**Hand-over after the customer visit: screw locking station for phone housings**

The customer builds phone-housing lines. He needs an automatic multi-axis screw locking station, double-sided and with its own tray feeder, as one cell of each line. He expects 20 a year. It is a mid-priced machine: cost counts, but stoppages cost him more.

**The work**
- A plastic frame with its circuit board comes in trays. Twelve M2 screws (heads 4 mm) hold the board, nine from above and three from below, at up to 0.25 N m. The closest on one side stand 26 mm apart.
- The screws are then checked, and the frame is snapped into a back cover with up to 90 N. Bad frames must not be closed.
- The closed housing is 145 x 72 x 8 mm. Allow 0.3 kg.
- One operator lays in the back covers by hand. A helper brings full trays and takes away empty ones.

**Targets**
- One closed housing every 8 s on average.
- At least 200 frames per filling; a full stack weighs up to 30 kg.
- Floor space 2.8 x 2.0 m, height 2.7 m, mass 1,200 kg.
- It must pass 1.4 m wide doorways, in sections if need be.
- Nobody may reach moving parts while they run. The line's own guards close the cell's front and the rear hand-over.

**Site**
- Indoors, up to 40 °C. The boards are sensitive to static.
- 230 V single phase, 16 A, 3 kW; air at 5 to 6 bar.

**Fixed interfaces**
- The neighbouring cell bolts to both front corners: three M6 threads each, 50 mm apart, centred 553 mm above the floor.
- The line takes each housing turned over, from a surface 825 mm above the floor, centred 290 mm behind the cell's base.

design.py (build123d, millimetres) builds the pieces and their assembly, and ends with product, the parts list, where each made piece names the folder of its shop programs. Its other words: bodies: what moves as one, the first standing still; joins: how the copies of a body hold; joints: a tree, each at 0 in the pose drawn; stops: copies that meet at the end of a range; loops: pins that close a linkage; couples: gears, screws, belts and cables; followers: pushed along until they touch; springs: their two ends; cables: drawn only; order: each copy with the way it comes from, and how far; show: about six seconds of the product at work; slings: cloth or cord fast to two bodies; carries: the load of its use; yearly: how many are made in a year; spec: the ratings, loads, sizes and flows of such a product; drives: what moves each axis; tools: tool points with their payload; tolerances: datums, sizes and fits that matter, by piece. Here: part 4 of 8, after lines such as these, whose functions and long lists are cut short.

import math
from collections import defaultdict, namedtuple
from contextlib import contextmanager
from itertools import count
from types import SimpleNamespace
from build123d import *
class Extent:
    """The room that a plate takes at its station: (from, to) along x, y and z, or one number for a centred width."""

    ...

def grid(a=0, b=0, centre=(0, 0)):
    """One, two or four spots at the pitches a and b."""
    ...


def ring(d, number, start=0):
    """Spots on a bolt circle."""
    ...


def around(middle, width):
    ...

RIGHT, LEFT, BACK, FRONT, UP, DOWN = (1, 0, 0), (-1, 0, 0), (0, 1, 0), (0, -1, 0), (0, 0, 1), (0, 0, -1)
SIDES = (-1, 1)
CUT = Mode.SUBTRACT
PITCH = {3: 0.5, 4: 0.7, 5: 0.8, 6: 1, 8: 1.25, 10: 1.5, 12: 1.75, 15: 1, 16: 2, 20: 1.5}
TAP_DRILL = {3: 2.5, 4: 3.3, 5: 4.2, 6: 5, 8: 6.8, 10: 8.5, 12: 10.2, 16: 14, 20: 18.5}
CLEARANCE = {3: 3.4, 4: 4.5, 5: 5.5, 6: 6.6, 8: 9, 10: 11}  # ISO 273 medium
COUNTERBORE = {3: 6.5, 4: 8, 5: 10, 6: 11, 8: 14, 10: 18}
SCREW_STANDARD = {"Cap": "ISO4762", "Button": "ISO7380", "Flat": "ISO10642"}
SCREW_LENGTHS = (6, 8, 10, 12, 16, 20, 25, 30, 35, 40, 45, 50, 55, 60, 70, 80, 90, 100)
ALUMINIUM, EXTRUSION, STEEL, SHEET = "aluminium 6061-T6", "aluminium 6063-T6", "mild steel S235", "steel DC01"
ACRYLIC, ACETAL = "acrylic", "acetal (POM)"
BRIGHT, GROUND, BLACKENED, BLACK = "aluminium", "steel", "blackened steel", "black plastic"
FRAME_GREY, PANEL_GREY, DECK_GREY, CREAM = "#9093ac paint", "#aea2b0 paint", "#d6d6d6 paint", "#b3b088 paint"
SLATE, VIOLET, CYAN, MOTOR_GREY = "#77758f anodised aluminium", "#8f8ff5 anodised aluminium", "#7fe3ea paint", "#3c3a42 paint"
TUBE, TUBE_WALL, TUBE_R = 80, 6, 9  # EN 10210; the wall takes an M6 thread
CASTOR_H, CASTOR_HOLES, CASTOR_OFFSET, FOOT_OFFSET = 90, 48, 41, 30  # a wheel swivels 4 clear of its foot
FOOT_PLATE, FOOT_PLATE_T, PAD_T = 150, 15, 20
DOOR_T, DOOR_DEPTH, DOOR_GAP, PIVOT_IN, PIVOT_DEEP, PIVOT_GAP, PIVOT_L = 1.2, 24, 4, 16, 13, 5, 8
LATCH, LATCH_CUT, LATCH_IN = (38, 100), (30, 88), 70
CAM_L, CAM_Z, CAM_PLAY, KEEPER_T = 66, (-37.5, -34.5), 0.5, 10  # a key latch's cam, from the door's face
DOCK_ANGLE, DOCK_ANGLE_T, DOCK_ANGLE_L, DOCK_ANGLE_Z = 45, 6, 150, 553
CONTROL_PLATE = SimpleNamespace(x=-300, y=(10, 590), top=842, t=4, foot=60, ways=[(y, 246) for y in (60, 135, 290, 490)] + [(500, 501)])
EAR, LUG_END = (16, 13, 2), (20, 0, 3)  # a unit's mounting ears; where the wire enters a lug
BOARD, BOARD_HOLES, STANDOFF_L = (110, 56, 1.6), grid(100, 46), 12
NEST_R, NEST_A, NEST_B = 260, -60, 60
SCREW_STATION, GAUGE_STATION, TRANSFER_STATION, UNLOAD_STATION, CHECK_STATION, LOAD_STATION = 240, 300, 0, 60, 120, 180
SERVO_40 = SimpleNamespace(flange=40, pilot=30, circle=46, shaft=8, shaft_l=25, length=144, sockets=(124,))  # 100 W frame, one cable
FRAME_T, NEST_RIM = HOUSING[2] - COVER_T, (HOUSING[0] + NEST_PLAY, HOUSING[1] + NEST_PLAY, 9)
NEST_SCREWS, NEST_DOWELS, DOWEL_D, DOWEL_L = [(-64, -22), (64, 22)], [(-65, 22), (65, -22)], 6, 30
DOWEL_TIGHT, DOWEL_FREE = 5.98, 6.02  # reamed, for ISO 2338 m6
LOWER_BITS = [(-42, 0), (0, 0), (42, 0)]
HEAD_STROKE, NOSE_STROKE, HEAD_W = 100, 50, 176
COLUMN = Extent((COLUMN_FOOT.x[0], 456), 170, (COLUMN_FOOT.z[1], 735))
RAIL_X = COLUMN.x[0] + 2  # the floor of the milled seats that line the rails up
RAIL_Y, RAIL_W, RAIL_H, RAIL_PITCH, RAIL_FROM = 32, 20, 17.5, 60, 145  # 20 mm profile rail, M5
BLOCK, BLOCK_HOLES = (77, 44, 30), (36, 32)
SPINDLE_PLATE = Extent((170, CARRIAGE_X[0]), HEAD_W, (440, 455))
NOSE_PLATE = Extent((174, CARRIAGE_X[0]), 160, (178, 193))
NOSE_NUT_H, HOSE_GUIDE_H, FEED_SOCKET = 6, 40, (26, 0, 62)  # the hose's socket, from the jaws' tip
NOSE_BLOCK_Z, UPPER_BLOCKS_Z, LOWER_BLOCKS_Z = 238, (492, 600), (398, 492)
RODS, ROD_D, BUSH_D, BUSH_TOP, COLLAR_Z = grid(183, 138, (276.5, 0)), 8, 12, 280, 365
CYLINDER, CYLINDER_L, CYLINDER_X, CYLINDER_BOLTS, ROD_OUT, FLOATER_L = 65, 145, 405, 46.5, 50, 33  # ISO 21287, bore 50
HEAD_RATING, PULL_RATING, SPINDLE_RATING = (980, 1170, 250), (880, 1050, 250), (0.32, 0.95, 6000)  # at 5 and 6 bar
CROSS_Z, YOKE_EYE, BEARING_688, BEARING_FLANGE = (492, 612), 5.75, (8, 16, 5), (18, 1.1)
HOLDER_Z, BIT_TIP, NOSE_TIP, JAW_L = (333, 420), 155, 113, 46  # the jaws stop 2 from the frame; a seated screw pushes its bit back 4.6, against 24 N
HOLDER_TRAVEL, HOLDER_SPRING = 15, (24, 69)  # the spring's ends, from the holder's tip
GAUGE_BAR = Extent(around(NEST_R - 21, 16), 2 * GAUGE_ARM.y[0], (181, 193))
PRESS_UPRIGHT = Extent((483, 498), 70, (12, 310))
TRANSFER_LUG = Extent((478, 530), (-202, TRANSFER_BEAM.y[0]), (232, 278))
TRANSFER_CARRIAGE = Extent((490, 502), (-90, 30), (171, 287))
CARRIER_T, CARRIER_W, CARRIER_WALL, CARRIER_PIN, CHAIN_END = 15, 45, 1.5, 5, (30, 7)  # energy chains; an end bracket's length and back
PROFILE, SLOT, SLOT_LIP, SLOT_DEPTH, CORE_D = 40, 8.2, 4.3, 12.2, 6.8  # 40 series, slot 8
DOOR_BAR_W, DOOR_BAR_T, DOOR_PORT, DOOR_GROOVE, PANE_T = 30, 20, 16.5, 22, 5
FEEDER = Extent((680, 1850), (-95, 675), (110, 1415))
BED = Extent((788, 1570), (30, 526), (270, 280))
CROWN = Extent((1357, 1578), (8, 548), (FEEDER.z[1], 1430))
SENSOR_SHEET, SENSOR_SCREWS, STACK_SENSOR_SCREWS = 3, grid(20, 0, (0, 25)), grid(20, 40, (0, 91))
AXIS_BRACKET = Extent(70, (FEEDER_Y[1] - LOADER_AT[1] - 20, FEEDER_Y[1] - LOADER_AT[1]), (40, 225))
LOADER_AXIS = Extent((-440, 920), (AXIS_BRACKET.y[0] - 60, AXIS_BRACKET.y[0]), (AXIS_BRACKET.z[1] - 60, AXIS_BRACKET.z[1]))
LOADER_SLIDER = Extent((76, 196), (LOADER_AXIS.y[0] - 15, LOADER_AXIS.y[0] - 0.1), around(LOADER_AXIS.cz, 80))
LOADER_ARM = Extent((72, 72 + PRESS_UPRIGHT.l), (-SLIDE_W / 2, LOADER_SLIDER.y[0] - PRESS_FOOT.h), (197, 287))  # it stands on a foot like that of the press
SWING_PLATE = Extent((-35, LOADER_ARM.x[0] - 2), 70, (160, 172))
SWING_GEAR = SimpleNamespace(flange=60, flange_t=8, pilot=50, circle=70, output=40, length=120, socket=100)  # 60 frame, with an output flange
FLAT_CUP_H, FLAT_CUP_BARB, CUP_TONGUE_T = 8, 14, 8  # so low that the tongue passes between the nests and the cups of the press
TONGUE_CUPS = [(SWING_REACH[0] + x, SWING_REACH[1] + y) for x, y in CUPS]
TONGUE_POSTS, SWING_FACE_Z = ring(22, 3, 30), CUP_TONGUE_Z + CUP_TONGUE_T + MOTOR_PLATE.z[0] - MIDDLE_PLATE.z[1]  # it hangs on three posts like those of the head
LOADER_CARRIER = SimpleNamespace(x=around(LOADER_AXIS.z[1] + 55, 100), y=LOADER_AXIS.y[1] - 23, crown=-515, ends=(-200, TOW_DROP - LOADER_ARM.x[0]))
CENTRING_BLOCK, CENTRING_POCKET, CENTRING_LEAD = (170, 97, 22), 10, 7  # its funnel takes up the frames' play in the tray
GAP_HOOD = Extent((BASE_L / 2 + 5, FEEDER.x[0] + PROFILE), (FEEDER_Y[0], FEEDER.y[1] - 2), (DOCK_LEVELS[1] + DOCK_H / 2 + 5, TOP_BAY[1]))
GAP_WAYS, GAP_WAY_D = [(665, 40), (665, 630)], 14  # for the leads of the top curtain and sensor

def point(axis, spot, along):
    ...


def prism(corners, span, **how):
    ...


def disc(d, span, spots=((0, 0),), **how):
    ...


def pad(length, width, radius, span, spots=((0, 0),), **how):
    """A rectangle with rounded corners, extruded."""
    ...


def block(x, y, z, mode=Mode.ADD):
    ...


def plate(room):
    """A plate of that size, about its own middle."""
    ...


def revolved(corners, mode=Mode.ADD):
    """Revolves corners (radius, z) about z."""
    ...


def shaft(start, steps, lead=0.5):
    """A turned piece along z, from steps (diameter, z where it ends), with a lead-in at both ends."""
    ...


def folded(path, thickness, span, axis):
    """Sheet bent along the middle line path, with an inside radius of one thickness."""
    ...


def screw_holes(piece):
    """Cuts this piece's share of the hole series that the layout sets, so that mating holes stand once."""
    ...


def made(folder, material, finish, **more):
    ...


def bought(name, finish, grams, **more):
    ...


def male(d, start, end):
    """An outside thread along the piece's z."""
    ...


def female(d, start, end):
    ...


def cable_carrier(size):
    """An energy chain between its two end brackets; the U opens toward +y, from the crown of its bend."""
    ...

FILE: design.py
def make_loader_slider():
    with BuildPart() as part:
        plate(LOADER_SLIDER)
        block(LOADER_SLIDER.l, (0, LOADER_AXIS.cy - LOADER_SLIDER.cy), 20)
        screw_holes("Loader slider")
    return part.part


def make_axis_bracket():
    with BuildPart() as part:
        plate(AXIS_BRACKET)
        screw_holes("Axis bracket")
    return part.part


def make_loader_arm():
    """The horn over its root takes the chain's tow bracket."""
    with BuildPart() as part:
        tip, root = -LOADER_ARM.w, PRESS_UPRIGHT.w / 2
        low, high, horn = (z - LOADER_AXIS.cz for z in (*LOADER_ARM.z, LOADER_CARRIER.x[1] - 2))
        prism([(0, -root), (0, high, 8), (18, horn - 28, 6), (18, horn, 3), (-28, horn, 6), (-80, high, 20), (tip, high, 3), (tip, low, 3), (-80, low, 20), (-30, -root, 6)],
              around(0, LOADER_ARM.l), axis="x")
        screw_holes("Loader arm")
    return part.part


def make_swing_plate():
    with BuildPart() as part:
        pad(SWING_PLATE.l, SWING_PLATE.w, 6, around(0, SWING_PLATE.h))
        disc(SWING_GEAR.pilot, around(0, SWING_PLATE.h), [(-SWING_PLATE.cx, 0)], mode=CUT)
        screw_holes("Swing plate")
    return part.part


def make_swing_servo():
    with BuildPart() as part:
        side = SERVO_40.flange
        shaft(-SWING_PLATE.h, [(SWING_GEAR.pilot - 0.04, 0), (46, 45)])
        pad(SWING_GEAR.flange, SWING_GEAR.flange, 4, SWING_GEAR.flange_t)
        pad(side, side, 12, (45, SWING_GEAR.length))
        block(0.4 * side, (0, side / 2 + 6), around(SWING_GEAR.socket, 16))
        disc(SWING_GEAR.output + 0.1, (-SWING_PLATE.h, 20.1), mode=CUT)
        screw_holes("Swing servo")
    return part.part


def make_swing_flange():
    with BuildPart() as part:
        shaft(SWING_FACE_Z - SWING_PLATE.z[1], [(SWING_GEAR.output, 20)])
        screw_holes("Swing flange")
    return part.part


def make_cup_tongue():
    with BuildPart() as part:
        (far, inner), (near, outer), rim, root = TONGUE_CUPS[0], TONGUE_CUPS[-1], 10, 21
        prism([(far - rim, inner - rim, 6), (near - rim, inner - rim, 12), (-root, -root, 12), (root, -root, 12), (root, root, 12),
               (near + rim, outer + rim, 6), (far - rim, outer + rim, 6)], CUP_TONGUE_T)
        screw_holes("Cup tongue")
    return part.part


def make_flat_cup():
    with BuildPart() as part:
        shaft(-FLAT_CUP_BARB, [(3.6, -CUP_TONGUE_T), (5, 0), (9, 4.5)])
        revolved([(0, 4.5), (4.5, 4.5), (7, FLAT_CUP_H), (6, FLAT_CUP_H), (1, 5.5), (0, 5.5)])
        disc(2, (-FLAT_CUP_BARB, FLAT_CUP_H), mode=CUT)
    return part.part


def make_loader_carrier():
    with BuildPart() as part:
        cable_carrier(LOADER_CARRIER)
    return part.part


def make_centring_nest(lead=CENTRING_LEAD):
    with BuildPart() as part:
        top = CENTRING_BLOCK[2]
        pad(*CENTRING_BLOCK[:2], 6, top)
        pad(*NEST_RIM, (top - CENTRING_POCKET, top), mode=CUT)
        if lead:
            chamfer(part.faces().sort_by(Axis.Z)[-1].inner_wires()[0].edges(), lead)
        screw_holes("Centring nest")
    return part.part


def make_gap_hood():
    """Bent hot along one line; its origin is the corner between front and roof."""
    with BuildPart() as part:
        half = PANE_T / 2
        folded([(half, -GAP_HOOD.h), (half, -half), (GAP_HOOD.w, -half)], PANE_T, around(0, GAP_HOOD.l), "x")
        pad(2 * PROFILE + 2, 2 * PROFILE + 2, 3, -PANE_T, [(GAP_HOOD.l / 2, FEEDER.y[1] - GAP_HOOD.y[0])], mode=CUT)  # round the feeder's rear post
        disc(GAP_WAY_D, -PANE_T, [(x - GAP_HOOD.cx, y - GAP_HOOD.y[0]) for x, y in GAP_WAYS], mode=CUT)
        screw_holes("Gap hood")
    return part.part


ENERGY_CHAIN = "one-piece plastic band energy chain 45 x 15 with bend stops at R28, and snap-on end brackets"
KEY_LATCH = "snap-in flush quarter-turn key latch 38 x 100 with detent"
BIT_HOLDER = "sprung telescopic bit holder with clamp hub and clamp collet, 15 travel, 20 N preload, 0.85 N/mm"
HEIGHT_PROBE = "contact displacement probe M8, 5 travel, 24 V"
SLIDE_UNIT = "high-rigidity slide-table air cylinder 12 x 50 on a size 16 guide, 40 N m, with stroke adjuster and reed switches"
BELT_AXIS = "toothed-belt linear axis 60 x 1125, 100 mm a turn, 30 N m of tilt, 5 J end buffers, with 5:1 geared AC servo 100 W, 230 V 1 A, absolute encoder"
SWING_UNIT = "20:1 geared AC servo actuator 50 W, 230 V 0.6 A, absolute encoder, output flange for 15 N m of tilt, 5 arcmin"
PIECES = {
    "Nut M5": bought("ISO4032 M5", "zinc steel", 1),
    "Leg": made("leg", STEEL, FRAME_GREY),
    "Cross rail": made("cross_rail", STEEL, FRAME_GREY),
    "Side rail": made("side_rail", STEEL, FRAME_GREY),
    "Foot plate": made("foot_plate", STEEL, FRAME_GREY),
    "Table pad": made("table_pad", STEEL, FRAME_GREY),
    "Left floor": made("left_floor", SHEET, DECK_GREY),
    "Right floor": made("right_floor", SHEET, DECK_GREY),
    "Rear panel": made("rear_panel", SHEET, PANEL_GREY),
    "Side panel": made("side_panel", SHEET, PANEL_GREY),
    "Grommet": bought("strain-relief grommet for a 32 hole, grips 7 to 12", "black rubber", 6, material="rubber"),
    "Cable bush 16": bought("snap-in cable bush for a 16 hole", "black plastic", 1),
    "Cable bush 40": bought("snap-in cable bush for a 40 hole", "black plastic", 3),
    "Levelling foot": bought("levelling foot 100, M16 stem with lock nut", BLACK, 550, threads=[male(16, CASTOR_H, 120)]),
    "Castor": bought("swivel castor 60, 300 kg", "zinc steel", 540),
    "Right base door": made("right_base_door", SHEET, PANEL_GREY),
    "Left base door": made("left_base_door", SHEET, "#eeeaf0 paint"),
    "Control door": made("control_door", SHEET, PANEL_GREY),
    "Isolator handle": bought("padlockable door-coupling rotary handle 66 for a 7 mm shaft", "#c0281e plastic", 90),
    "Door pivot": made("door_pivot", "stainless steel 303", GROUND),
    "Door washer": made("door_washer", ACETAL, "white plastic"),
    "Flush latch": bought("snap-in flush pull 38 x 100, teal", "#0f6a78 plastic", 60),
    "Latch barrel": bought(KEY_LATCH, "#77758f paint", 20),
    "Latch cam": bought("latch cam 60 with an 8 mm square", "zinc steel", 30),
    "Door catch": bought("twin magnetic door catch with a coded safety contact for each door, 24 V", BLACK, 60),
    "Dock angle": made("dock_angle", STEEL, "#4a4654 paint"),
    "Dock block": made("dock_block", ALUMINIUM, BRIGHT),
    "Step bracket": made("step_bracket", SHEET, DECK_GREY),
    "Air panel": made("air_panel", ACRYLIC, "clear"),
    "Panel angle": made("panel_angle", EXTRUSION, BRIGHT),
    "Panel post": made("panel_post", ALUMINIUM, BRIGHT),
    "Panel brace": made("panel_brace", ALUMINIUM, BRIGHT),
    "Air stand": made("air_stand", STEEL, FRAME_GREY),
    "Air unit": bought("lockable shut-off valve, filter-regulator with gauge, mist filter, pressure switch and 24 V dump valve, G1/4", "#6d6a72 paint", 1700),
    "Supply plate": made("supply_plate", ALUMINIUM, "#8c8c8c anodised aluminium"),
    "Supply pad": made("supply_pad", ALUMINIUM, BRIGHT),
    "Supply bar": made("supply_bar", STEEL, FRAME_GREY),
    "Shuttle post": made("shuttle_post", ALUMINIUM, "#34348c anodised aluminium"),
    "Shuttle plate": made("shuttle_plate", ALUMINIUM, "#f3cdf3 anodised aluminium"),
    "Screw distributor": bought("twelve-way screw escapement with air shuttle and blow valve", BRIGHT, 1400),
    "Bowl feeder": bought("vibratory bowl feeder 200 for M2 screws, 230 V 60 W, with its amplitude controller and run input", "#c9a85a paint", 11000),
    "Button bar": made("button_bar", SHEET, "#e3c79c paint"),
    "Start button": bought("22 mm mushroom button, green, snap-in", "#0c7a14 plastic", 45),
    "Stop button": bought("22 mm emergency stop, two NC contacts, snap-in", "#8f0d0d plastic", 55),
    "Control plate": made("control_plate", STEEL, "zinc steel"),
    "Control wall": made("control_wall", SHEET, FRAME_GREY),
    "Control header": made("control_header", SHEET, FRAME_GREY),
    "Cabinet fan": bought("axial fan 92 x 32 with finger guards, 24 V 5 W, 100 m3/h", BLACK, 170),
    "Cable entry": bought("snap-in brush cable entry 140 x 86", BLACK, 60),
    "Plate stay": made("plate_stay", "galvanised steel DX51D", "zinc steel"),
    "Plate bush 60": bought("snap-in cable bush for a 60 hole in 4 plate", "black plastic", 6),
    "Earth lug": bought("ring lug M5 for 4 mm2, with toothed washer", "zinc steel", 3),
    "Main switch": bought("main isolator with circuit breaker, RCD and door shaft, 230 V 16 A", "white plastic", 500),
    "Contactor": bought("safety contactor 25 A, 24 V coil", "grey plastic", 420),
    "Power supply": bought("power supply 230 V to 24 V 10 A", BRIGHT, 1000),
    "Safety relay": bought("two-channel safety controller, 24 V", "yellow plastic", 300),
    "Controller": bought("PLC with EtherCAT master and 64 I/O, 24 V", "dark grey plastic", 800),
    "Servo drive": bought("servo drive 230 V 750 W, 13 A peak, with safe torque off and brake output", "dark grey plastic", 1400),
    "Spindle drive": bought("four-axis servo drive 230 V 4 x 100 W, 3 A peak each, with safe torque off", "dark grey plastic", 2200),
    "Terminal strip": bought("terminal strip with earth bar on DIN rail 35", "grey plastic", 600),
    "Valve terminal": bought("valve terminal, 18 valves and 8 vacuum ejectors, 24 V", "#8f8d98 plastic", 2400),
    "Remote station": bought("EtherCAT I/O station with three valves and a vacuum ejector, 24 V", "dark grey plastic", 600),
    "Sensor board": made("sensor_board", "FR4", "green plastic"),
    "Standoff": bought("hexagon standoff M3 x 12, male and female", "brass", 2, threads=[male(3, 0, -4)]),
    "Table plate": made("table_plate", STEEL, "#474747 paint"),
    "Indexer housing": bought("roller-cam indexing gearbox 20:1, hollow turret on a cross-roller bearing", "#56606a paint", 17000),
    "Indexer turret": bought("roller-cam indexing gearbox 20:1, hollow turret on a cross-roller bearing", GROUND, 7500),
    "Indexer cam": bought("roller-cam indexing gearbox 20:1, hollow turret on a cross-roller bearing", GROUND, 2800),
    "Braked servo": bought("AC servo motor 750 W, 230 V 4 A, absolute encoder, 24 V spring brake 2.4 N m", MOTOR_GREY, 2700),
    "Braked rotor": bought("AC servo motor 750 W, 230 V 4 A, absolute encoder, 24 V spring brake 2.4 N m", GROUND, 800),
    "Servo coupling": bought("clamp coupling 15 x 19", BRIGHT, 160),
    "Dial ring": made("dial_ring", ALUMINIUM, BRIGHT),
    "Dial shim": made("dial_shim", "stainless steel 304", GROUND),
    "Cable hanger": made("cable_hanger", "galvanised steel DX51D", "zinc steel"),
    "Hole liner 22": bought("ribbed hole liner 22", "black plastic", 2),
    "Hole liner 45": bought("ribbed hole liner 45", "grey plastic", 4),
    "Hole liner 85": bought("ribbed hole liner 85", "grey plastic", 8),
    "Anvil": made("anvil", "steel C45", BLACKENED),
    "Dial": made("dial", ALUMINIUM, "#d9d9dc anodised aluminium"),
    "Dial plug": bought("snap-in blanking plug for a 60 hole", "#8dfb8d plastic", 14),
    "Nest base": made("nest_base", ALUMINIUM, "#5c5648 anodised aluminium"),
    "Nest": made("nest", ACETAL, BLACK),
    "Dowel": bought("ISO2338 6x30", GROUND, 7),
    "Ball plunger": bought("spring ball plunger M4 x 10", "brass", 1, threads=[male(4, 0, -6.5)]),
    "Board frame": bought("phone frame with its board, the workpiece", "#a4f2a4 plastic", 60),
    "Back cover": bought("phone housing, the workpiece", "#8fe6f2 plastic", 60),
    "Centre post": made("centre_post", STEEL, "zinc steel"),
    "Post flange": made("post_flange", STEEL, "zinc steel"),
    "Post clamp": bought("flanged clamp collar 30", BRIGHT, 120),
    "Ioniser plate": made("ioniser_plate", ALUMINIUM, SLATE),
    "Ioniser": bought("nozzle ioniser, 24 V 2 W", "#e83ee8 plastic", 120),
    "Air nozzle": bought("jointed air nozzle 120 with elbow, M8 with a push-in port", "#4a4ac0 plastic", 40, threads=[male(8, 0, -6)]),
    "Column shim": made("column_shim", ALUMINIUM, BRIGHT),
    "Column foot": made("column_foot", ALUMINIUM, BRIGHT),
    "Jack block": made("jack_block", STEEL, "#6f6136 paint"),
    "Column": made("column", ALUMINIUM, "#57502c anodised aluminium"),
    "Column rib": made("column_rib", ALUMINIUM, "#5d5a72 anodised aluminium"),
    "Column cap": made("column_cap", ALUMINIUM, BRIGHT),
    "Hose bracket": made("hose_bracket", SHEET, "#8583ab paint"),
    "Upper rail": bought("profile guide rail 20 x 580", GROUND, 1280),
    "Rail block": bought("interchangeable ball block for a profile guide rail 20", "#55525e paint", 300),
    "Lower rail": bought("profile guide rail 20 x 400", GROUND, 880),
    "Head cylinder": bought("compact air cylinder 50 x 100 with reed switches and pilot check valve", "#a9a8b0 paint", 900),
    "Head piston": bought("compact air cylinder 50 x 100 with reed switches and pilot check valve", "chrome", 380, threads=[female(10, -ROD_OUT, 16 - ROD_OUT)]),
    "Floating joint": bought("floating rod joint M10", BLACKENED, 110, threads=[male(10, 0, -13), male(10, FLOATER_L, FLOATER_L + 12)]),
    "Lift block": made("lift_block", ALUMINIUM, BRIGHT),
    "Head back": made("head_back", ALUMINIUM, SLATE),
    "Spindle plate": made("spindle_plate", ALUMINIUM, BRIGHT),
    "Head side": made("head_side", ALUMINIUM, "#8d8b94 anodised aluminium"),
    "Middle plate": made("middle_plate", ALUMINIUM, BRIGHT),
    "Head post": made("head_post", ALUMINIUM, "#8d8b94 anodised aluminium"),
    "Motor plate": made("motor_plate", ALUMINIUM, BRIGHT),
    "Spindle servo": bought("AC servo motor 100 W, 230 V 1 A, with encoder", "#77747e paint", 430),
    "Spindle rotor": bought("AC servo motor 100 W, 230 V 1 A, with encoder", GROUND, 120),
    "Spindle coupling": bought("bellows clamp coupling 8 x 8, 2 N m, 0.3 offset", "#56707e paint", 20),
    "Jointed shaft": bought("telescopic double universal joint 16 with clamp hub and 8 f6 stub, set straight", BLACKENED, 150),
    "Upper yoke": bought("telescopic double universal joint 16 with clamp hub and 8 f6 stub", BLACKENED, 35),
    "Joint cross": bought("telescopic double universal joint 16 with clamp hub and 8 f6 stub", GROUND, 5),
    "Cardan shaft": bought("telescopic double universal joint 16 with clamp hub and 8 f6 stub", BLACKENED, 70),
    "Lower yoke": bought("telescopic double universal joint 16 with clamp hub and 8 f6 stub", BLACKENED, 35),
    "Bearing 688 outer": bought("flanged ball bearing F688ZZ, 8 x 16 x 5", GROUND, 3),
    "Bearing 688 inner": bought("flanged ball bearing F688ZZ, 8 x 16 x 5", GROUND, 1),
    "Spindle": made("spindle", "alloy steel 42CrMo4", BLACKENED),
    "Bearing spacer": made("bearing_spacer", "brass C360", "brass"),
    "Bit holder": bought(BIT_HOLDER, "#4b4a86 paint", 30),
    "Bit collet": bought(BIT_HOLDER, "#4b4a86 paint", 26),
    "Holder spring": bought(BIT_HOLDER, GROUND, 4),
    "Upper bit": bought("magnetised PH0 driver bit 4 x 193", BLACKENED, 18),
    "Lower bit": bought("magnetised PH0 driver bit 4 x 213", BLACKENED, 20),
    "Nose plate": made("nose_plate", ALUMINIUM, BRIGHT),
    "Nose back": made("nose_back", ALUMINIUM, SLATE),
    "Upper nose": made("upper_nose", "brass C360", "brass", threads=[male(12, NOSE_PLATE.h + NOSE_NUT_H, 3.5)]),
    "Lower nose": made("lower_nose", "brass C360", "brass", threads=[male(12, NOSE_PLATE.h + NOSE_NUT_H, 3.5)]),
    "Nose rib": made("nose_rib", ALUMINIUM, BRIGHT),
    "Nose nut": bought("round lock nut M12 with two flats", "#1c8fb4 paint", 5, threads=[female(12, 0, NOSE_NUT_H)]),
    "Hose guide": bought("feed-hose guide 6.5, M10", "#a39522 paint", 12, threads=[male(10, 0, -10)]),
    "Jaw head": bought("blow-feed jaw head for M2 screws, driven down or up, with non-return pawl and clamp collar", "#5a5148 paint", 35),
    "Hold-down post": made("hold_down_post", ALUMINIUM, BRIGHT, threads=[male(6, -2, -12)]),
    "Rubber pad": bought("rubber bumper 15 x 14 with M6 stud, 55 Shore A, 55 N/mm", "black rubber", 8, threads=[male(6, 0, -8)]),

    "Guide rod": made("guide_rod", "steel C45", "#a39522 zinc steel", threads=[male(6, SPINDLE_PLATE.z[0] - NOSE_PLATE.z[0] + 12, SPINDLE_PLATE.z[0] - NOSE_PLATE.z[0] + 2)]),
    "Rod washer": made("rod_washer", "stainless steel 304", GROUND),
    "Guide bush": made("guide_bush", "brass C360", "brass"),
    "Nose spring": made("nose_spring", "spring steel", BLACKENED),
    "Rod collar": bought("clamp collar 8", "#1c8fb4 paint", 10),
    "Stop block": made("stop_block", ALUMINIUM, BRIGHT),
    "Buffer": bought("stop bolt M6 with urethane cap", BLACK, 12, threads=[male(6, 0, -9)]),
    "Lower column": made("lower_column", ALUMINIUM, "#57502c anodised aluminium"),
    "Lower rib": made("lower_rib", ALUMINIUM, "#5d5a72 anodised aluminium"),
    "Lower back": made("lower_back", ALUMINIUM, SLATE),
    "Lower spindle plate": made("lower_spindle_plate", ALUMINIUM, BRIGHT),
    "Lower nose plate": made("lower_nose_plate", ALUMINIUM, BRIGHT),
    "Lower post": made("lower_post", ALUMINIUM, "#8d8b94 anodised aluminium"),
    "Lower motor plate": made("lower_motor_plate", ALUMINIUM, BRIGHT),
    "Cylinder seat": made("cylinder_seat", ALUMINIUM, BRIGHT),
    "Pull lug": made("pull_lug", ALUMINIUM, BRIGHT),
    "Slide body": bought(SLIDE_UNIT, "#8f8d98 paint", 450),
    "Slide table": bought(SLIDE_UNIT, "#6f6d7c paint", 300),
    "Short cylinder": bought("twin-rod air cylinder 10 x 30 with reed switches", "#5f93b8 paint", 120),
    "Short rods": bought("twin-rod air cylinder 10 x 30 with reed switches", GROUND, 50),
    "Long cylinder": bought("twin-rod air cylinder 10 x 125 with reed switches", "#8f8d98 paint", 260),
    "Long rods": bought("twin-rod air cylinder 10 x 125 with reed switches", GROUND, 90),
    "Cup plate": made("cup_plate", ALUMINIUM, BRIGHT),
    "Cup stem": bought("NBR suction cup 14 on an M5 stem with tee barb", "brass", 4, threads=[male(5, 0, -7)]),
    "Suction cup": bought("NBR suction cup 14 on an M5 stem with tee barb", "#7fb4d8 plastic", 1, material="rubber"),
    "Hose nipple": bought("barbed nipple M5 for a 4 hose", "brass", 2, threads=[male(5, 0, -4)]),
    "Pad seal": bought("ORING 14x2.5", "black rubber", 1),
    "Catch riser": made("catch_riser", ALUMINIUM, BRIGHT),
    "Catch cover": made("catch_cover", SHEET, "#b9b7bc paint"),
    "Catch arm": made("catch_arm", ALUMINIUM, "#efeccf anodised aluminium"),
    "Catch tray": made("catch_tray", SHEET, "#efeccf paint"),
    "Gauge foot": made("gauge_foot", ALUMINIUM, BRIGHT),
    "Gauge upright": made("gauge_upright", ALUMINIUM, "#7d7b82 anodised aluminium"),
    "Gauge rib": made("gauge_rib", ALUMINIUM, "#7d7b82 anodised aluminium"),
    "Gauge carrier": made("gauge_carrier", ALUMINIUM, BRIGHT),
    "Gauge arm": made("gauge_arm", ALUMINIUM, BRIGHT),
    "Gauge bar": made("gauge_bar", ALUMINIUM, BRIGHT),
    "Height probe": bought(HEIGHT_PROBE, GROUND, 27, threads=[male(8, 0, -GAUGE_BAR.h)]),
    "Probe stylus": bought(HEIGHT_PROBE, GROUND, 3),
    "Press foot": made("press_foot", ALUMINIUM, BRIGHT),
    "Press upright": made("press_upright", ALUMINIUM, "#7d7b82 anodised aluminium"),
    "Press rib": made("press_rib", ALUMINIUM, "#7d7b82 anodised aluminium"),
    "Press carrier": made("press_carrier", ALUMINIUM, "#7d7b82 anodised aluminium"),
    "Press arm": made("press_arm", EXTRUSION, BRIGHT),
    "Press arm cap": made("press_arm_cap", ALUMINIUM, "#7d7b82 anodised aluminium"),
    "Press post": made("press_post", ALUMINIUM, BRIGHT),
    "Check foot": made("check_foot", ALUMINIUM, BRIGHT),
    "Check upright": made("check_upright", ALUMINIUM, SLATE),
    "Check rib": made("check_rib", ALUMINIUM, SLATE),
    "Check arm": made("check_arm", ALUMINIUM, "#8d8b94 anodised aluminium"),
    "Lock base": made("lock_base", ALUMINIUM, "#7fe3ea anodised aluminium"),
    "Lock pin": made("lock_pin", "stainless steel 303", GROUND, threads=[male(4, -1.5, -7)]),
    "Transfer foot": made("transfer_foot", ALUMINIUM, BRIGHT),
    "Transfer upright": made("transfer_upright", ALUMINIUM, "#9fb2bd anodised aluminium"),
    "Transfer beam": made("transfer_beam", ALUMINIUM, "#5c3358 anodised aluminium"),
    "Transfer lug": made("transfer_lug", ALUMINIUM, BRIGHT),
    "Transfer carriage": made("transfer_carriage", ALUMINIUM, BRIGHT),
    "Transfer arm": made("transfer_arm", ALUMINIUM, BRIGHT),
    "Transfer stop": made("transfer_stop", ALUMINIUM, BRIGHT),
    "Mini rail": bought("miniature guide rail 15 x 230", GROUND, 240),
    "Mini block": bought("interchangeable ball block for a miniature guide rail 15", "#55525e paint", 60),
    "Round cylinder": bought("round air cylinder 20 x 125 with air cushions, floating M6 rod end and reed switches", "#d9d6d8 paint", 190, threads=[male(20, 0, -TRANSFER_LUG.w)]),
    "Round piston": bought("round air cylinder 20 x 125 with air cushions, floating M6 rod end and reed switches", "chrome", 110, threads=[male(6, TRANSFER_LUG.y[0] - TRANSFER_CARRIAGE.y[0], TRANSFER_LUG.y[0] - TRANSFER_CARRIAGE.y[0] - 12)]),
    "Beam foot": made("beam_foot", ALUMINIUM, BRIGHT),
    "Beam post": made("beam_post", EXTRUSION, BRIGHT),
    "Beam": made("beam", ALUMINIUM, "#4c4a52 anodised aluminium"),
    "Beam gusset": made("beam_gusset", ALUMINIUM, "#8e2a8e anodised aluminium"),
    "Stage": bought("linear motor stage 60 x 890 with two sliders and encoders, 230 V 2 A", "#c9c9cc paint", 4200),
    "Stage end": bought("linear motor stage 60 x 890 with two sliders and encoders, 230 V 2 A", "#8a1c10 paint", 40),
    "Stage slider": bought("linear motor stage 60 x 890 with two sliders and encoders, 230 V 2 A", "#6f6d7c paint", 450),
    "Hanger": made("hanger", ALUMINIUM, BRIGHT),
    "Hanger face": made("hanger_face", ALUMINIUM, SLATE),
    "Carrier tow": made("carrier_tow", ALUMINIUM, "#3c8296 anodised aluminium"),
    "Carrier anchor": made("carrier_anchor", SHEET, "#1a6a96 paint"),
    "Carrier end": bought(ENERGY_CHAIN, "#4a4852 paint", 30),
    "Pick carrier": bought(ENERGY_CHAIN, "#5b5960 plastic", 260, material="PP", flexible=True),
    "Fork carrier": bought(ENERGY_CHAIN, "#3a3a82 plastic", 200, material="PP", flexible=True),
    "Clamp carrier": bought(ENERGY_CHAIN, "#3a3a82 plastic", 180, material="PP", flexible=True),
    "Relay post": made("relay_post", ALUMINIUM, VIOLET),
    "Vacuum pad": made("vacuum_pad", ALUMINIUM, "#b4b6b4 anodised aluminium"),
    "Flip cap": made("flip_cap", ALUMINIUM, BRIGHT),
    "Flip spine": made("flip_spine", ALUMINIUM, "#1d1c20 anodised aluminium"),
    "Lift cylinder": bought("guided rodless air cylinder 20 x 165", "#1580b0 paint", 1100),
    "Lift slider": bought("guided rodless air cylinder 20 x 165", "#f2ee18 paint", 650),
    "Upper adapter": made("upper_adapter", ALUMINIUM, "#7d7b82 anodised aluminium"),
    "Lower adapter": made("lower_adapter", ALUMINIUM, "#7d7b82 anodised aluminium"),
    "Rotary body": bought("rotary-table air cylinder 10, 180 degrees, with internal shock absorbers 0.039 J", "#0f4a78 paint", 430),
    "Rotary table": bought("rotary-table air cylinder 10, 180 degrees, with internal shock absorbers 0.039 J", "#22d8ee paint", 100),
    "Paddle hub": made("paddle_hub", ALUMINIUM, VIOLET),
    "Paddle": made("paddle", ALUMINIUM, VIOLET),
    "Slot nut M5": bought("slot nut 8, M5", "zinc steel", 9, threads=[female(5, 2.5, -5.5)]),
    "Slot nut M6": bought("slot nut 8, M6", "zinc steel", 9, threads=[female(6, 2.5, -5.5)]),
    "Guard post": made("guard_post", EXTRUSION, "#9b9aa6 anodised aluminium"),
    "Guard sill": made("guard_sill", EXTRUSION, "#9b9aa6 anodised aluminium"),
    "Guard cross rail": made("guard_cross_rail", EXTRUSION, "#9b9aa6 anodised aluminium"),
    "Guard side rail": made("guard_side_rail", EXTRUSION, "#9b9aa6 anodised aluminium"),
    "Window post": made("window_post", EXTRUSION, "#9b9aa6 anodised aluminium"),
    "Front roof pane": made("front_roof_pane", ACRYLIC, "clear"),
    "Rear roof pane": made("rear_roof_pane", ACRYLIC, "clear"),
    "Window pane": made("window_pane", ACRYLIC, "clear"),
    "Tall door rail": made("tall_door_rail", EXTRUSION, "#9b9aa6 anodised aluminium"),
    "Tall door stile": made("tall_door_stile", EXTRUSION, "#9b9aa6 anodised aluminium"),
    "Short door rail": made("short_door_rail", EXTRUSION, "#9b9aa6 anodised aluminium"),
    "Short door stile": made("short_door_stile", EXTRUSION, "#9b9aa6 anodised aluminium"),
    "Rear door rail": made("rear_door_rail", EXTRUSION, "#9b9aa6 anodised aluminium"),
    "Side door rail": made("side_door_rail", EXTRUSION, "#9b9aa6 anodised aluminium"),
    "Guard door stile": made("guard_door_stile", EXTRUSION, "#9b9aa6 anodised aluminium"),
    "Tall door pane": made("tall_door_pane", ACRYLIC, "clear"),
    "Short door pane": made("short_door_pane", ACRYLIC, "clear"),
    "Rear door pane": made("rear_door_pane", ACRYLIC, "clear"),
    "Side door pane": made("side_door_pane", ACRYLIC, "clear"),
    "Screen door pane": made("screen_door_pane", ACRYLIC, "clear"),
    "Corner screw": bought("TAPPING 4.2x25", "zinc steel", 3),
    "Hinge leaf": bought("zinc hinge 60 x 60 for slot 8", "zinc steel", 60),
    "Hinge flap": bought("zinc hinge 60 x 60 for slot 8", "zinc steel", 55),
    "Door pull": bought("snap-in recessed pull 64 x 96", "#b9b4bc plastic", 30),
    "Door switch": bought("magnetic door catch with safety reed contact", "#8d8b94 plastic", 35),
    "Guard switch": bought("magnetic door catch with safety reed contact, on a steel foot for slot 8", "#8d8b94 plastic", 100),
    "Door strike": bought("steel strike plate with coded magnet", "zinc steel", 8),
    "Tower pole": bought("three-tier tower light 60, 24 V 6 W", "#cfcfd2 plastic", 300),
    "Green tier": bought("three-tier tower light 60, 24 V 6 W", "#0a8a12 plastic", 70),
    "Yellow tier": bought("three-tier tower light 60, 24 V 6 W", "#b0a008 plastic", 70),
    "Red tier": bought("three-tier tower light 60, 24 V 6 W", "#980808 plastic", 70),
    "Hood wall": made("hood_wall", SHEET, CREAM),
    "Hood window wall": made("hood_window_wall", SHEET, CREAM),
    "Hood rim": made("hood_rim", SHEET, CREAM),
    "Screen box": made("screen_box", SHEET, CREAM),
    "Box bar": made("box_bar", STEEL, CREAM),
    "Torque display": bought("twin torque and count display, 24 V", "#e9e9cf paint", 1500),
    "Screen case": bought("7 inch touchscreen, 24 V 10 W, snap-in", "#8a8ca0 plastic", 600),
    "Panel screen case": bought("7 inch touchscreen, 24 V 10 W, snap-in", "#8a8ca0 plastic", 600),
    "Screen glass": bought("7 inch touchscreen, 24 V 10 W, snap-in", "#3f8583 plastic", 100),
    "Light curtain": bought("safety light curtain bar 30 x 30 x 350, 24 V", "#9c9440 paint", 420),
    "Curtain strap": made("curtain_strap", ALUMINIUM, BRIGHT),
    "Kick plate": made("kick_plate", SHEET, "#6a2020 paint"),
    "Feeder post": made("feeder_post", EXTRUSION, BRIGHT),
    "Long rail": made("long_rail", EXTRUSION, BRIGHT),
    "Bottom rail": made("bottom_rail", EXTRUSION, BRIGHT),
    "End rail": made("end_rail", EXTRUSION, BRIGHT),
    "Door post": made("door_post", EXTRUSION, BRIGHT),
    "Inner rail": made("inner_rail", EXTRUSION, "#55545c anodised aluminium"),
    "Bearer": made("bearer", EXTRUSION, "#66666a anodised aluminium"),
    "Bearer bracket": made("bearer_bracket", STEEL, CYAN),
    "Feeder foot plate": made("feeder_foot_plate", STEEL, FRAME_GREY),
    "Front deck": made("front_deck", SHEET, DECK_GREY),
    "Rear deck": made("rear_deck", SHEET, DECK_GREY),
    "End deck": made("end_deck", SHEET, DECK_GREY),
    "Operator panel": made("operator_panel", SHEET, "#b4b4b4 paint"),
    "Green button": bought("22 mm push button, green, snap-in", "#0c7a14 plastic", 35),
    "Red button": bought("22 mm push button, red, snap-in", "#8f0d0d plastic", 35),
    "Flap rail": made("flap_rail", EXTRUSION, BRIGHT),
    "Hatch rail": made("hatch_rail", EXTRUSION, BRIGHT),
    "Flap stile": made("flap_stile", EXTRUSION, BRIGHT),
    "Service door rail": made("service_door_rail", EXTRUSION, BRIGHT),
    "Service door stile": made("service_door_stile", EXTRUSION, BRIGHT),
    "Flap pane": made("flap_pane", ACRYLIC, "#514b74 plastic"),
    "Hatch pane": made("hatch_pane", ACRYLIC, "#514b74 plastic"),
    "Service door pane": made("service_door_pane", ACRYLIC, "#514b74 plastic"),
    "Cabinet": made("cabinet", SHEET, "#8689a0 paint"),
    "Cabinet lid": made("cabinet_lid", SHEET, "#8689a0 paint"),
    "Cabinet door": made("cabinet_door", SHEET, "#7d7b98 paint"),
    "Cabinet latch": bought(KEY_LATCH, "#7d7b98 plastic", 60),
    "Keeper post": made("keeper_post", ALUMINIUM, BRIGHT),
    "Keeper disc": made("keeper_disc", ACETAL, BLACK),
    "Front dock plate": made("front_dock_plate", STEEL, FRAME_GREY),
    "Rear dock plate": made("rear_dock_plate", STEEL, FRAME_GREY),
    "Gap cover": made("gap_cover", SHEET, PANEL_GREY),
    "Roller plate": made("roller_plate", ALUMINIUM, "#8689a0 anodised aluminium"),
    "Roller spacer": made("roller_spacer", ALUMINIUM, "#8689a0 anodised aluminium"),
    "Trolley stop": made("trolley_stop", ALUMINIUM, "#d6d6d6 anodised aluminium"),
    "Guide roller": bought("urethane guide roller 36 on an M6 stud", "#5a5ac0 plastic", 40, threads=[male(6, 0, -9)]),
    "Curtain post": made("curtain_post", ALUMINIUM, "#8689a0 anodised aluminium"),
    "Curtain bracket": made("curtain_bracket", SHEET, "#8689a0 paint"),
    "Sensor post": made("sensor_post", STEEL, "#74729a paint"),
    "Stack sensor post": made("stack_sensor_post", SHEET, "#8689a0 paint"),
    "Sensor bracket": made("sensor_bracket", SHEET, "#8689a0 paint"),
    "Photo sensor": bought("photoelectric sensor, 24 V", "#e61ee6 plastic", 20),
    "Bed": made("bed", ALUMINIUM, "#f2f7f7 anodised aluminium"),
    "Crown plate": made("crown_plate", ALUMINIUM, "#f2f7f7 anodised aluminium"),
    "Elevator rod": made("elevator_rod", "hardened shaft steel", "chrome"),
    "Rod cap": made("rod_cap", ALUMINIUM, "#55545c anodised aluminium"),
    "Ball bushing": bought("triple-length flanged linear ball bushing 25", GROUND, 1300),
    "Ball screw": bought("ball screw 20 x 10 with nut and machined ends", GROUND, 2700, threads=[male(15, CROWN.z[1] + 20 - BED.z[1], CROWN.z[1] + 28 - BED.z[1])]),
    "Ball nut": bought("ball screw 20 x 10 with nut and machined ends", GROUND, 380),
    "Fixed support": bought("ball screw support FK15, angular contact pair with lock nut", BLACKENED, 330),
    "Fixed support sleeve": bought("ball screw support FK15, angular contact pair with lock nut", GROUND, 90, threads=[female(15, 20, 28)]),
    "Floating support": bought("ball screw support FF15, deep-groove bearing", BLACKENED, 190),
    "Floating support ring": bought("ball screw support FF15, deep-groove bearing", GROUND, 15),
    "Motor cheek": made("motor_cheek", ALUMINIUM, "#7a6f7c anodised aluminium"),
    "Motor seat": made("motor_seat", ALUMINIUM, BRIGHT),
    "Motor cover": made("motor_cover", SHEET, "#a9a6ac paint"),
    "Fork": made("fork", ALUMINIUM, VIOLET),
    "Fork rib": made("fork_rib", ALUMINIUM, VIOLET),
    "Pallet": made("pallet", ALUMINIUM, BRIGHT),
    "Pallet bar": made("pallet_bar", ALUMINIUM, BRIGHT),
    "Cone pin": bought("hardened taper locating pin 12 x 14 with M6 thread", GROUND, 9, threads=[male(6, 0, -9)]),
    "Carrier bracket": made("carrier_bracket", SHEET, "#8689a0 paint"),
    "Tray": made("tray", "PS", "#fbd3fb plastic"),
    "Drawer runner": bought("heavy-duty three-member telescopic slide 76 x 457 with end stops and detent, 68 kg a pair laid flat", "zinc steel", 1200),
    "Drawer slide": bought("heavy-duty three-member telescopic slide 76 x 457 with end stops and detent, 68 kg a pair laid flat", "zinc steel", 1000),
    "Drawer plate": made("drawer_plate", ALUMINIUM, "#d6d6d6 anodised aluminium"),
    "Stack post": made("stack_post", ALUMINIUM, BRIGHT),
    "Drawer spacer": made("drawer_spacer", ALUMINIUM, BRIGHT),
    "Drawer front": made("drawer_front", ALUMINIUM, "#8689a0 anodised aluminium"),
    "Drawer handle": bought("bow handle 10 x 110", BLACK, 40),
    "Lock stand": made("lock_stand", ALUMINIUM, "#6a6884 anodised aluminium"),
    "Drawer lock": bought("solenoid guard lock with a 5 mm bolt, 24 V 6 W", "#58565e plastic", 350),
    "Carrier spacer": made("carrier_spacer", SHEET, "#8689a0 paint"),
    "Short spacer": made("short_spacer", SHEET, "#8689a0 paint"),
    "Fork tow": made("fork_tow", SHEET, "#8689a0 paint"),
    "Stop collar": bought("clamp collar 25 with urethane buffer", BLACKENED, 130),
    "End guide": made("end_guide", "stainless steel 304", "#eef4fa paint"),
    "Crown guide": made("crown_guide", "stainless steel 304", "#eef4fa paint"),
    "Front guide": made("front_guide", "stainless steel 304", "#eef4fa paint"),
    "Rear guide": made("rear_guide", "stainless steel 304", "#eef4fa paint"),
    "Front clamp seat": made("front_clamp_seat", ALUMINIUM, BRIGHT),
    "Rear clamp seat": made("rear_clamp_seat", ALUMINIUM, BRIGHT),
    "Clamp cylinder": bought("twin-rod air cylinder 10 x 20 with reed switches", "#8f8d98 paint", 100),
    "Clamp rods": bought("twin-rod air cylinder 10 x 20 with reed switches", GROUND, 45),
    "Blade rail": bought("miniature guide rail 15 x 70", GROUND, 75),
    "Blade fence": made("blade_fence", ALUMINIUM, VIOLET),
    "Clamp blade": made("clamp_blade", "stainless steel 304", "#8f8ff5 paint"),
    "Loader axis": bought(BELT_AXIS, "#c9c9cc paint", 6800),
    "Loader slider": bought(BELT_AXIS, "#6f6d7c paint", 700),
    "Axis bracket": made("axis_bracket", ALUMINIUM, BRIGHT),
    "Loader arm": made("loader_arm", ALUMINIUM, SLATE),
    "Swing plate": made("swing_plate", ALUMINIUM, SLATE),
    "Swing servo": bought(SWING_UNIT, MOTOR_GREY, 850),
    "Swing flange": bought(SWING_UNIT, GROUND, 250),
    "Cup tongue": made("cup_tongue", ALUMINIUM, BRIGHT),
    "Flat cup": bought("flat NBR suction cup 14, bonded to a short brass M5 stem with tee barb", "#7fb4d8 plastic", 4, material="rubber", threads=[male(5, 0, -CUP_TONGUE_T)]),
    "Loader carrier": bought(ENERGY_CHAIN, "#5b5960 plastic", 260, material="PP", flexible=True),
    "Centring nest": made("centring_nest", ACETAL, BLACK),
    "Gap hood": made("gap_hood", ACRYLIC, "clear"),
}


# ---------------------------------------------------------------- Layout: how copies are placed, screwed and jointed
Drilled = namedtuple("Drilled", "at along section tap deep")
PLACES, HOLES, BODIES, SCREWS = defaultdict(list), defaultdict(list), defaultdict(list, frame=[]), {}
ORDER, JOINS, JOINTS, DRIVES, STOPS, LOOPS, COUPLES, FOLLOWERS, SPRINGS, SLINGS, TOOL_POINTS, CABLES = ([] for _ in range(12))
TAPPED_WALLS = {**dict.fromkeys(("Leg", "Cross rail", "Side rail"), TUBE_WALL),
                "Dock angle": DOCK_ANGLE_T, "Carrier end": CHAIN_END[1], "Control plate": CONTROL_PLATE.t, "Cabinet": 2}
now = SimpleNamespace(datum=Location(), body="frame", steps=ORDER)


class Copy(str):
    """A copy's name, which also knows its piece, place, body and step of assembly."""


@contextmanager
def using(**settings):
    """Within it, places count from another datum, or copies belong to another body."""
    before = dict(vars(now))
    vars(now).update(settings)
    yield
    vars(now).update(before)


@contextmanager
def aside(name, way=UP, travel=60):
    """What is put within it is built on the bench, and then goes in as one."""
    steps = []
    with using(steps=steps):
        yield
    now.steps += [{"group": name, "steps": steps}, {"put": ["@" + name], "from": heading(way), "travel": travel}]


def at(x=0, y=0, z=0, normal=UP, along=None):
    """A place, with the piece's z along normal and its x along along."""
    return Plane((x, y, z), along or (BACK if normal[0] else RIGHT), normal).location


def spot_of(local, datum=None):
    return [round(v, 4) for v in ((datum or now.datum) * Pos(*local)).position]


def heading(local, datum=None):
    datum = datum or now.datum
    return [round(v, 7) for v in (datum * Pos(*local)).position - datum.position]


def copies(piece, shape):
    return [place * shape for place in PLACES[piece]]


def placed(piece, place, body, step):
    PLACES[piece].append(place)
    copy = Copy(f"{piece}-{len(PLACES[piece])}")
    copy.piece, copy.place, copy.body, copy.step, copy.nuts = piece, place, body, step, None
    copy.rank = sum(map(len, PLACES.values()))
    BODIES[body].append(copy)
    step["put"].append(copy)
    return copy


def put(piece, where, way=None, travel=30, body=None, beside=None):
    """Puts a copy at a place or into an Extent; beside names a copy whose step it shares."""
    step = beside.step if beside else {"put": [], "from": heading(way or UP), "travel": travel}
    if not beside:
        now.steps.append(step)
    copy = placed(piece, now.datum * (Pos(where.centre) if isinstance(where, Extent) else where), body or now.body, step)
    copy.room, copy.aimed = where, bool(way or beside)
    return copy


def put_all(piece, places, **how):
    first = put(piece, places[0], **how)
    return [first] + [put(piece, place, body=first.body, beside=first) for place in places[1:]]


def onward(*moves):
    """The last step starts further out: these moves follow its own, from its place outward."""
    step = now.steps[-1]
    step["path"] = [list(Vector(step.pop("from")) * step.pop("travel")), *map(heading, moves)]


def join(kind, copy, *others):
    JOINS.extend([copy, other, kind] for other in others)


def drill(copy, mouth, section, tap=0, deep=0):
    """Gives the copy's piece a hole that runs down the z of the place mouth; section lists (radius, depth)."""
    local = copy.place.inverse() * mouth
    hole = Drilled(Vector(spot_of((0, 0, 0), local)), Vector(heading(DOWN, local)), section, tap, deep)
    mouths = [(hole.at, hole.along)] + [(hole.at + hole.along * section[-1][1], -hole.along)] * (len(section) == 2)
    if not any((h.at - spot).length < 0.01 and h.along.dot(way) > 0.99 for h in HOLES[copy.piece] for spot, way in mouths):
        HOLES[copy.piece].append(hole)
        if tap:
            end = hole.at + hole.along * min(deep, TAPPED_WALLS.get(copy.piece, deep))
            PIECES[copy.piece].setdefault("threads", []).append({**female(tap, 0, 0), "from": list(hole.at), "to": list(end)})


def tap(copy, mouth, d, reach):
    """A tapped hole for a thread that reaches so far in: tapped two pitches further, and drilled three more."""
    deep, core = math.ceil(reach + 2 * PITCH[d]), TAP_DRILL[d] / 2
    floor = math.ceil(deep + 3 * PITCH[d])
    drill(copy, mouth, [(d / 2, 0), (d / 2, deep), (core, deep), (core, floor), (0, floor + 0.6 * core)], d, deep)


def standard_screw(head, d, length):
    name = f"{head} screw M{d}x{length}"
    SCREWS[name], PIECES[name] = (head, d, length), {"bought": f"{SCREW_STANDARD[head]} M{d}x{length}"}
    return name


def screw(d, parts, into, spots, span, axis="z", on=None, head="Cap", sunk=False, deep=None, nut=0):
    """Screws through parts, which fill span (head side, joint face) along the axis, into tapped holes or slot nuts.

    sunk: counterbored, so deep or by the head's height. deep: the most that the thread may reach in.
    nut: the last piece is only so thick, and a nut lies behind it.
    Whichever piece came last is brought in along these screws, unless its way was given.
    """
    parts, datum, (top, face) = parts if isinstance(parts, list) else [parts], on or now.datum, span
    out, grip = tuple(point(axis, (0, 0), math.copysign(1, top - face))), abs(top - face)
    sink = d + 0.5 if sunk is True else sunk or 0
    deep = deep or (SLOT_DEPTH - 0.6 if into.nuts else nut + 2 * d + 1)
    length = max(n for n in SCREW_LENGTHS if n <= grip - sink + deep)
    name, bore = standard_screw(head, d, length), CLEARANCE[d] / 2
    recess = [(COUNTERBORE[d] / 2, 0), (COUNTERBORE[d] / 2, sink), (bore, sink)] if sink else [(bore, 0)]
    if head == "Flat":
        recess = [(1.12 * d, 0), (bore, 1.12 * d - bore)]
    last = max(parts[0], into, key=lambda c: c.rank)
    if not last.aimed:
        last.step["from"], last.aimed = heading(Vector(out) * (-1 if last is into else 1), datum), True
    step = {"put": [], "from": heading(out, datum), "travel": length + sink}
    nut_step = {"put": [], "from": heading(-Vector(out), datum), "travel": deep}
    now.steps += [step] + [nut_step] * bool(nut)
    for spot in spots:
        mouth = datum * at(*point(axis, spot, top), out)
        placed(name, mouth * Pos(0, 0, -sink), into.body, step)
        for part in parts:
            drill(part, mouth, recess + [(bore, grip)])
        if nut:
            drill(into, mouth * Pos(0, 0, -grip), [(bore, 0), (bore, nut)])
            placed(f"Nut M{d}", mouth * at(0, 0, -grip - nut, DOWN), into.body, nut_step)
        elif into.nuts:
            slot_nut(into, mouth * Pos(0, 0, -grip), d)
        else:
            tap(into, mouth * Pos(0, 0, -grip), d, length + sink - grip)


def fasten(d, part, into, a=0, b=0, shift=(0, 0), **how):
    """Screws one plate to another that it touches, at the pitches a and b about the middle of their joint face."""
    shared = [(max(p[0], q[0]), min(p[1], q[1])) for p, q in zip(part.room.spans, into.room.spans)]
    k = min(range(3), key=lambda i: shared[i][1] - shared[i][0])
    middle = [sum(s) / 2 + move for s, move in zip(shared[:k] + shared[k + 1:], shift)]
    span = part.room.spans[k]
    screw(d, part, into, grid(a, b, middle), span if part.room.centre[k] < into.room.centre[k] else span[::-1], "xyz"[k], **how)


def screw_in(piece, places, into, d, reach):
    """Puts pieces that have a thread of their own, down their z."""
    way = heading(UP, places[0])
    studs = put_all(piece, places, way=way, travel=reach + 2, body=into.body)
    for stud in studs:
        tap(into, stud.place, d, reach)
    return studs


def setting_screws(mouths, thickness, out, length):
    """M5 screws with lock nuts, through a block of that thickness; their tips stand so far out behind it."""
    way = heading(UP, mouths[0])
    put_all("Nut M5", mouths, way=way, travel=10)
    return put_all(standard_screw("Cap", 5, length), [mouth * Pos(0, 0, length - thickness - out) for mouth in mouths], way=way, travel=length)


def dowel(part, into, spots, span, axis="z", through=0):
    """Pins a plate, which fills span (free side, joint face), to another: blind, or through one that is so thick."""
    (top, face), half, tight = span, DOWEL_L / 2, DOWEL_TIGHT / 2
    out, grip = tuple(point(axis, (0, 0), math.copysign(1, top - face))), abs(top - face)
    seats = [at(*point(axis, spot, face), out) for spot in spots]
    join("press", into, *put_all("Dowel", [seat * Pos(0, 0, -half) for seat in seats], way=out, travel=grip + half, body=into.body))
    for seat in seats:
        drill(part, now.datum * seat * Pos(0, 0, grip), [(DOWEL_FREE / 2, 0), (DOWEL_FREE / 2, grip)])
        drill(into, now.datum * seat, [(tight, 0), (tight, through)] if through else [(tight, 0), (tight, half + 2), (0, half + 2 + 0.6 * tight)])


def slot_nut(profile, mouth, d):
    """A nut behind the lips of a profile's slot; it is slid in from the end before the profile is fitted."""
    if not profile.nuts["put"]:
        profile.bench.append(profile.nuts)
    seat = Plane((mouth * Pos(0, 0, -SLOT_LIP)).position, heading(UP, profile.place), heading(UP, mouth))
    placed(f"Slot nut M{d}", seat.location, profile.body, profile.nuts)


def joint(name, kind, where, axis, limits=None, on=None, **more):
    """A joint, and the body of the same name that it moves."""
    JOINTS.append({"name": name, "type": kind, "on": on or now.body, "moves": name, "at": spot_of(where), "axis": heading(axis), **more})
    if limits:
        JOINTS[-1]["range"] = list(limits)
    return name


def drive(name, fixed, moving, rating, **more):
    DRIVES.append({"joint": name, "by": [fixed, moving], **dict(zip(("rated", "peak", "speed"), rating)), **more})


def stop(name, value, *between):
    STOPS.append({"joint": name, "at": value, "between": list(between)})


def hang_sheet_door(name, piece, size, rails, latch, opens):
    """Hangs a sheet door between two rails. The datum is on its pivot at mid height, x toward the latch, z outward."""
    (width, height), upward = size, heading(BACK)[2]
    joint(name, "hinge", (0, 0, 0), FRONT, (0, opens))
    ends = [at(0, side * upward * (height / 2 + DOOR_GAP), 0, (0, -side * upward, 0)) for side in SIDES]
    with using(body=name), aside(name + " leaf", LEFT, PIVOT_GAP - 0.5):
        door = put(piece, Pos(width / 2 - PIVOT_IN, 0, PIVOT_DEEP), UP)
        case = put(latch, Pos(width - PIVOT_IN - LATCH_IN, 0, PIVOT_DEEP), UP, 45)
        join("snap", case, door)
        if latch == "Cabinet latch":  # a door before live gear opens only with the key; the others have a magnet and a safety contact
            JOINTS[-1]["after"] = {f"{name} key": 90}
            with using(body=joint(f"{name} key", "hinge", case.room.position, UP)):
                barrel = put("Latch barrel", case.room, beside=case)
                JOINTS[-1]["holds_by"] = [case, barrel]
                screw(5, put("Latch cam", case.room, DOWN, 10), barrel, grid(), CAM_Z, on=case.place, head="Button", deep=8)
    onward((0, 0, 45))
    put_all("Door washer", ends, way=UP)
    for end, rail in zip(ends, rails):
        way = [(0, 0, -TUBE)]
        if piece == "Control door":  # from above, between the rail and the gear
            way = [(0, 0, -40), (50, upward * (height / 2 - 45) - end.position.Y, 0), (0, 0, -55), (0, upward * 200, 0)]
        pivot = put("Door pivot", end, heading(UP, end), 20)
        onward(*way)
        screw(6, pivot, rail, grid(), (PIVOT_L, 0), on=pivot.place, head="Button", deep=9)
        onward(*way)
    return door


def stand_on_feet(foot_plate, foot, castor, trail):
    """A levelling foot and a castor under a corner plate, at these spots on the floor; the wheel trails toward that angle."""
    put("Levelling foot", Pos(*foot, 0), DOWN, 35)
    tap(foot_plate, at(*foot, CASTOR_H, DOWN), 16, 22)
    swivel = Pos(*castor, CASTOR_H) * Rot(0, 0, trail)
    fork = put("Castor", swivel)
    screw(6, fork, foot_plate, grid(CASTOR_HOLES, CASTOR_HOLES), (-5, 0), on=swivel, deep=FOOT_PLATE_T)


def fit_gear(gear, wall, nut=0):
    """Screws the units of a cabinet to its wall by their ears, from the door's side."""
    for piece, ((_, high, _), spots) in gear.items():
        for spot in spots:
            unit = put(piece, Pos(*spot))
            screw(5, unit, wall, grid(0, high + EAR[1], spot), (EAR[2], 0), head="Button", deep=8, nut=nut)


def fit_board(spot, wall):
    """The sensor board on four standoffs."""
    with using(datum=now.datum * Pos(*spot)):
        standoffs = screw_in("Standoff", [Pos(*hole) for hole in BOARD_HOLES], wall, 3, 4)
        board = put("Sensor board", Pos(0, 0, STANDOFF_L))
        for hole, standoff in zip(BOARD_HOLES, standoffs):
            screw(3, board, standoff, [hole], (STANDOFF_L + BOARD[2], STANDOFF_L))


def bush_holes(piece, wall, places):
    """Keeps cables from chafing where they pass a sheet."""
    join("snap", wall, *put_all(piece, places, way=heading(UP, places[0]), travel=10))


def earth_lug(place, metal, **how):
    """On a screw of its own, where the coat is masked."""
    lug = put("Earth lug", place)
    screw(5, lug, metal, grid(), (2, 0), on=lug.place, head="Button", deep=8, **how)
    return lug


def photo_sensor(post, high, t=SENSOR_SHEET):
    with using(datum=post.place * Pos(-8 - 2 * t, 0, high)):
        screw(3, put("Photo sensor", Pos()), post, grid(0, 24), (12, 0), sunk=4, deep=4)


def build_column(word, foot_room, column_piece, column_room, rib_piece, rib_room, rail_length, block_heights):
    """Foot, column, ribs and rails of a head. Gives the foot, the column and the guide blocks by their body."""
    foot, column = put("Column foot", foot_room), put(column_piece, column_room)
    fasten(8, foot, column, 0, 140, sunk=True, deep=19)
    dowel(foot, column, grid(0, 104, (COLUMN.cx, 0)), foot_room.z)
    blocks = defaultdict(list)
    for side in SIDES:
        gusset = put(rib_piece, rib_room.side(side), RIGHT)
        fasten(6, foot, gusset, 40, sunk=True)
        fasten(6, column, gusset, 0, 0.6 * rib_room.h, (0, -0.08 * rib_room.h), sunk=True)
        rail = put(f"{word.title()} rail", at(RAIL_X, side * RAIL_Y, RAIL_FROM, LEFT, UP))
        screw(5, rail, column, [(x, 0) for x in range(20, rail_length, RAIL_PITCH)], (RAIL_H, 0), on=rail.place, sunk=8.5)
        for z in (NOSE_BLOCK_Z, *block_heights):  # they slide off their arbors onto the rail's end
            body = f"{word} nose" if z == NOSE_BLOCK_Z else f"{word} head"
            blocks[body].append(put("Rail block", at(RAIL_X, side * RAIL_Y, z, LEFT, UP), UP, RAIL_FROM + rail_length + BLOCK[0] / 2 - z, body))
    return foot, column, blocks


def ride_blocks(back, blocks):
    for guide in blocks:
        screw(5, back, guide, grid(*BLOCK_HOLES), (BLOCK[2] + back.room.l, BLOCK[2]), on=guide.place, deep=6)
        if back.body.startswith("upper"):  # these go in from the side, behind the last row of spindles
            moves = [(-22, 0, 0)] if back.body == "upper head" else [(-2, 0, 25), (-36, 0, 0)]
            onward(*moves, (0, math.copysign(HEAD_W, guide.room.position.Y), 0))


def build_spindle(name, spot, carrier, bit_piece):
    """A spindle in two bearings, with its sprung holder and bit."""
    x, y, (low, high) = NEST_R + spot[0], spot[1], SPINDLE_PLATE.z
    joint(name, "hinge", (x, y, low), DOWN)
    rings = []
    for z, way in ((low, DOWN), (high, UP)):
        if rings:
            put("Bearing spacer", Pos(x, y, low + BEARING_688[2]), UP, 12, name)
        outer = put("Bearing 688 outer", at(x, y, z, UP if way == DOWN else DOWN), way, 10)
        rings.append(put("Bearing 688 inner", outer.room, body=name, beside=outer))
        join("press", outer, carrier)
    with using(body=name):
        spindle = put("Spindle", Pos(x, y, low), DOWN, 40)
        join("glue", spindle, *rings)
        holder = put("Bit holder", Pos(x, y, HOLDER_Z[0]), DOWN)
        join("clamp", holder, spindle)
        spring = put("Holder spring", holder.room * Pos(0, 0, HOLDER_SPRING[0]), beside=holder)
        travel = joint(f"{name} travel", "slide", (x, y, HOLDER_Z[0]), UP, (0, HOLDER_TRAVEL))
    with using(body=travel):
        collet = put("Bit collet", holder.room, beside=holder)
        bit = put(bit_piece, Pos(x, y, HOLDER_Z[0] + 15), DOWN)
    join("clamp", collet, bit)
    for value in (0, HOLDER_TRAVEL):
        stop(travel, value, collet, holder)
    ends = [spot_of((0, 0, z), holder.place) for z in HOLDER_SPRING]
    SPRINGS.append({"copy": spring, "from": [travel, ends[0]], "to": [name, ends[1]]})
    FOLLOWERS.append({"joint": travel, "between": [bit, work[SCREW_STATION]], "toward": -1})
    return spindle


def fit_servos(motor_plate, spots):
    """Spindle motors on their plate, for spots {joint: place from the nest's middle}; the sockets look outward."""
    room = motor_plate.room
    for name, (x, y) in spots.items():
        place = Pos(NEST_R + x, y, room.z[1]) * Rot(0, 0, 180 if y > 0 else 0 if y or len(spots) == len(LOWER_BITS) else 90)
        servo = put("Spindle servo", place, UP)
        rotors[name] = put("Spindle rotor", place, body=name, beside=servo)
        screw(4, servo, motor_plate, ring(SERVO_40.circle, 2, 45), (SERVO_40.length, 0), on=servo.place, sunk=SERVO_40.length - 5)
        drive(name, servo, rotors[name], SPINDLE_RATING)
        spindle_servos.append(servo)


def sprung_rods(seats, holder, other_body):
    """Screws a rod with its collar and spring into the holder; each seat is the place of a rod's free end."""
    way, low = heading(DOWN, seats[0]), NOSE_PLATE.z[0]
    rods = put_all("Guide rod", seats, way=way)
    collars = put_all("Rod collar", [seat * Pos(0, 0, COLLAR_Z - low) for seat in seats], way=way, travel=200)
    springs = put_all("Nose spring", [seat * Pos(0, 0, BUSH_TOP - low) for seat in seats], way=way, travel=200)
    for rod, collar, spring in zip(rods, collars, springs):
        tap(holder, rod.place * at(0, 0, SPINDLE_PLATE.z[0] - low, DOWN), 6, 13)
        join("clamp", collar, rod)
        SPRINGS.append({"copy": spring, "from": [other_body, list(spring.place.position)], "to": [holder.body, list(collar.place.position)]})
    return rods

def relieve(sleeve, top, d, depth):
    """Widens the upper part of a long bore."""
    drill(sleeve, sleeve.place * Pos(0, 0, top), [(d / 2, 0), (d / 2, depth), (0, depth + 0.18 * d)])


def guide_bushes(seats, holder):
    bushes = put_all("Guide bush", seats, way=heading(UP, seats[0]))
    relieve(bushes[0], BUSH_TOP - NOSE_PLATE.z[0], ROD_D + 1, 50)
    join("press", holder, *bushes)
    return bushes
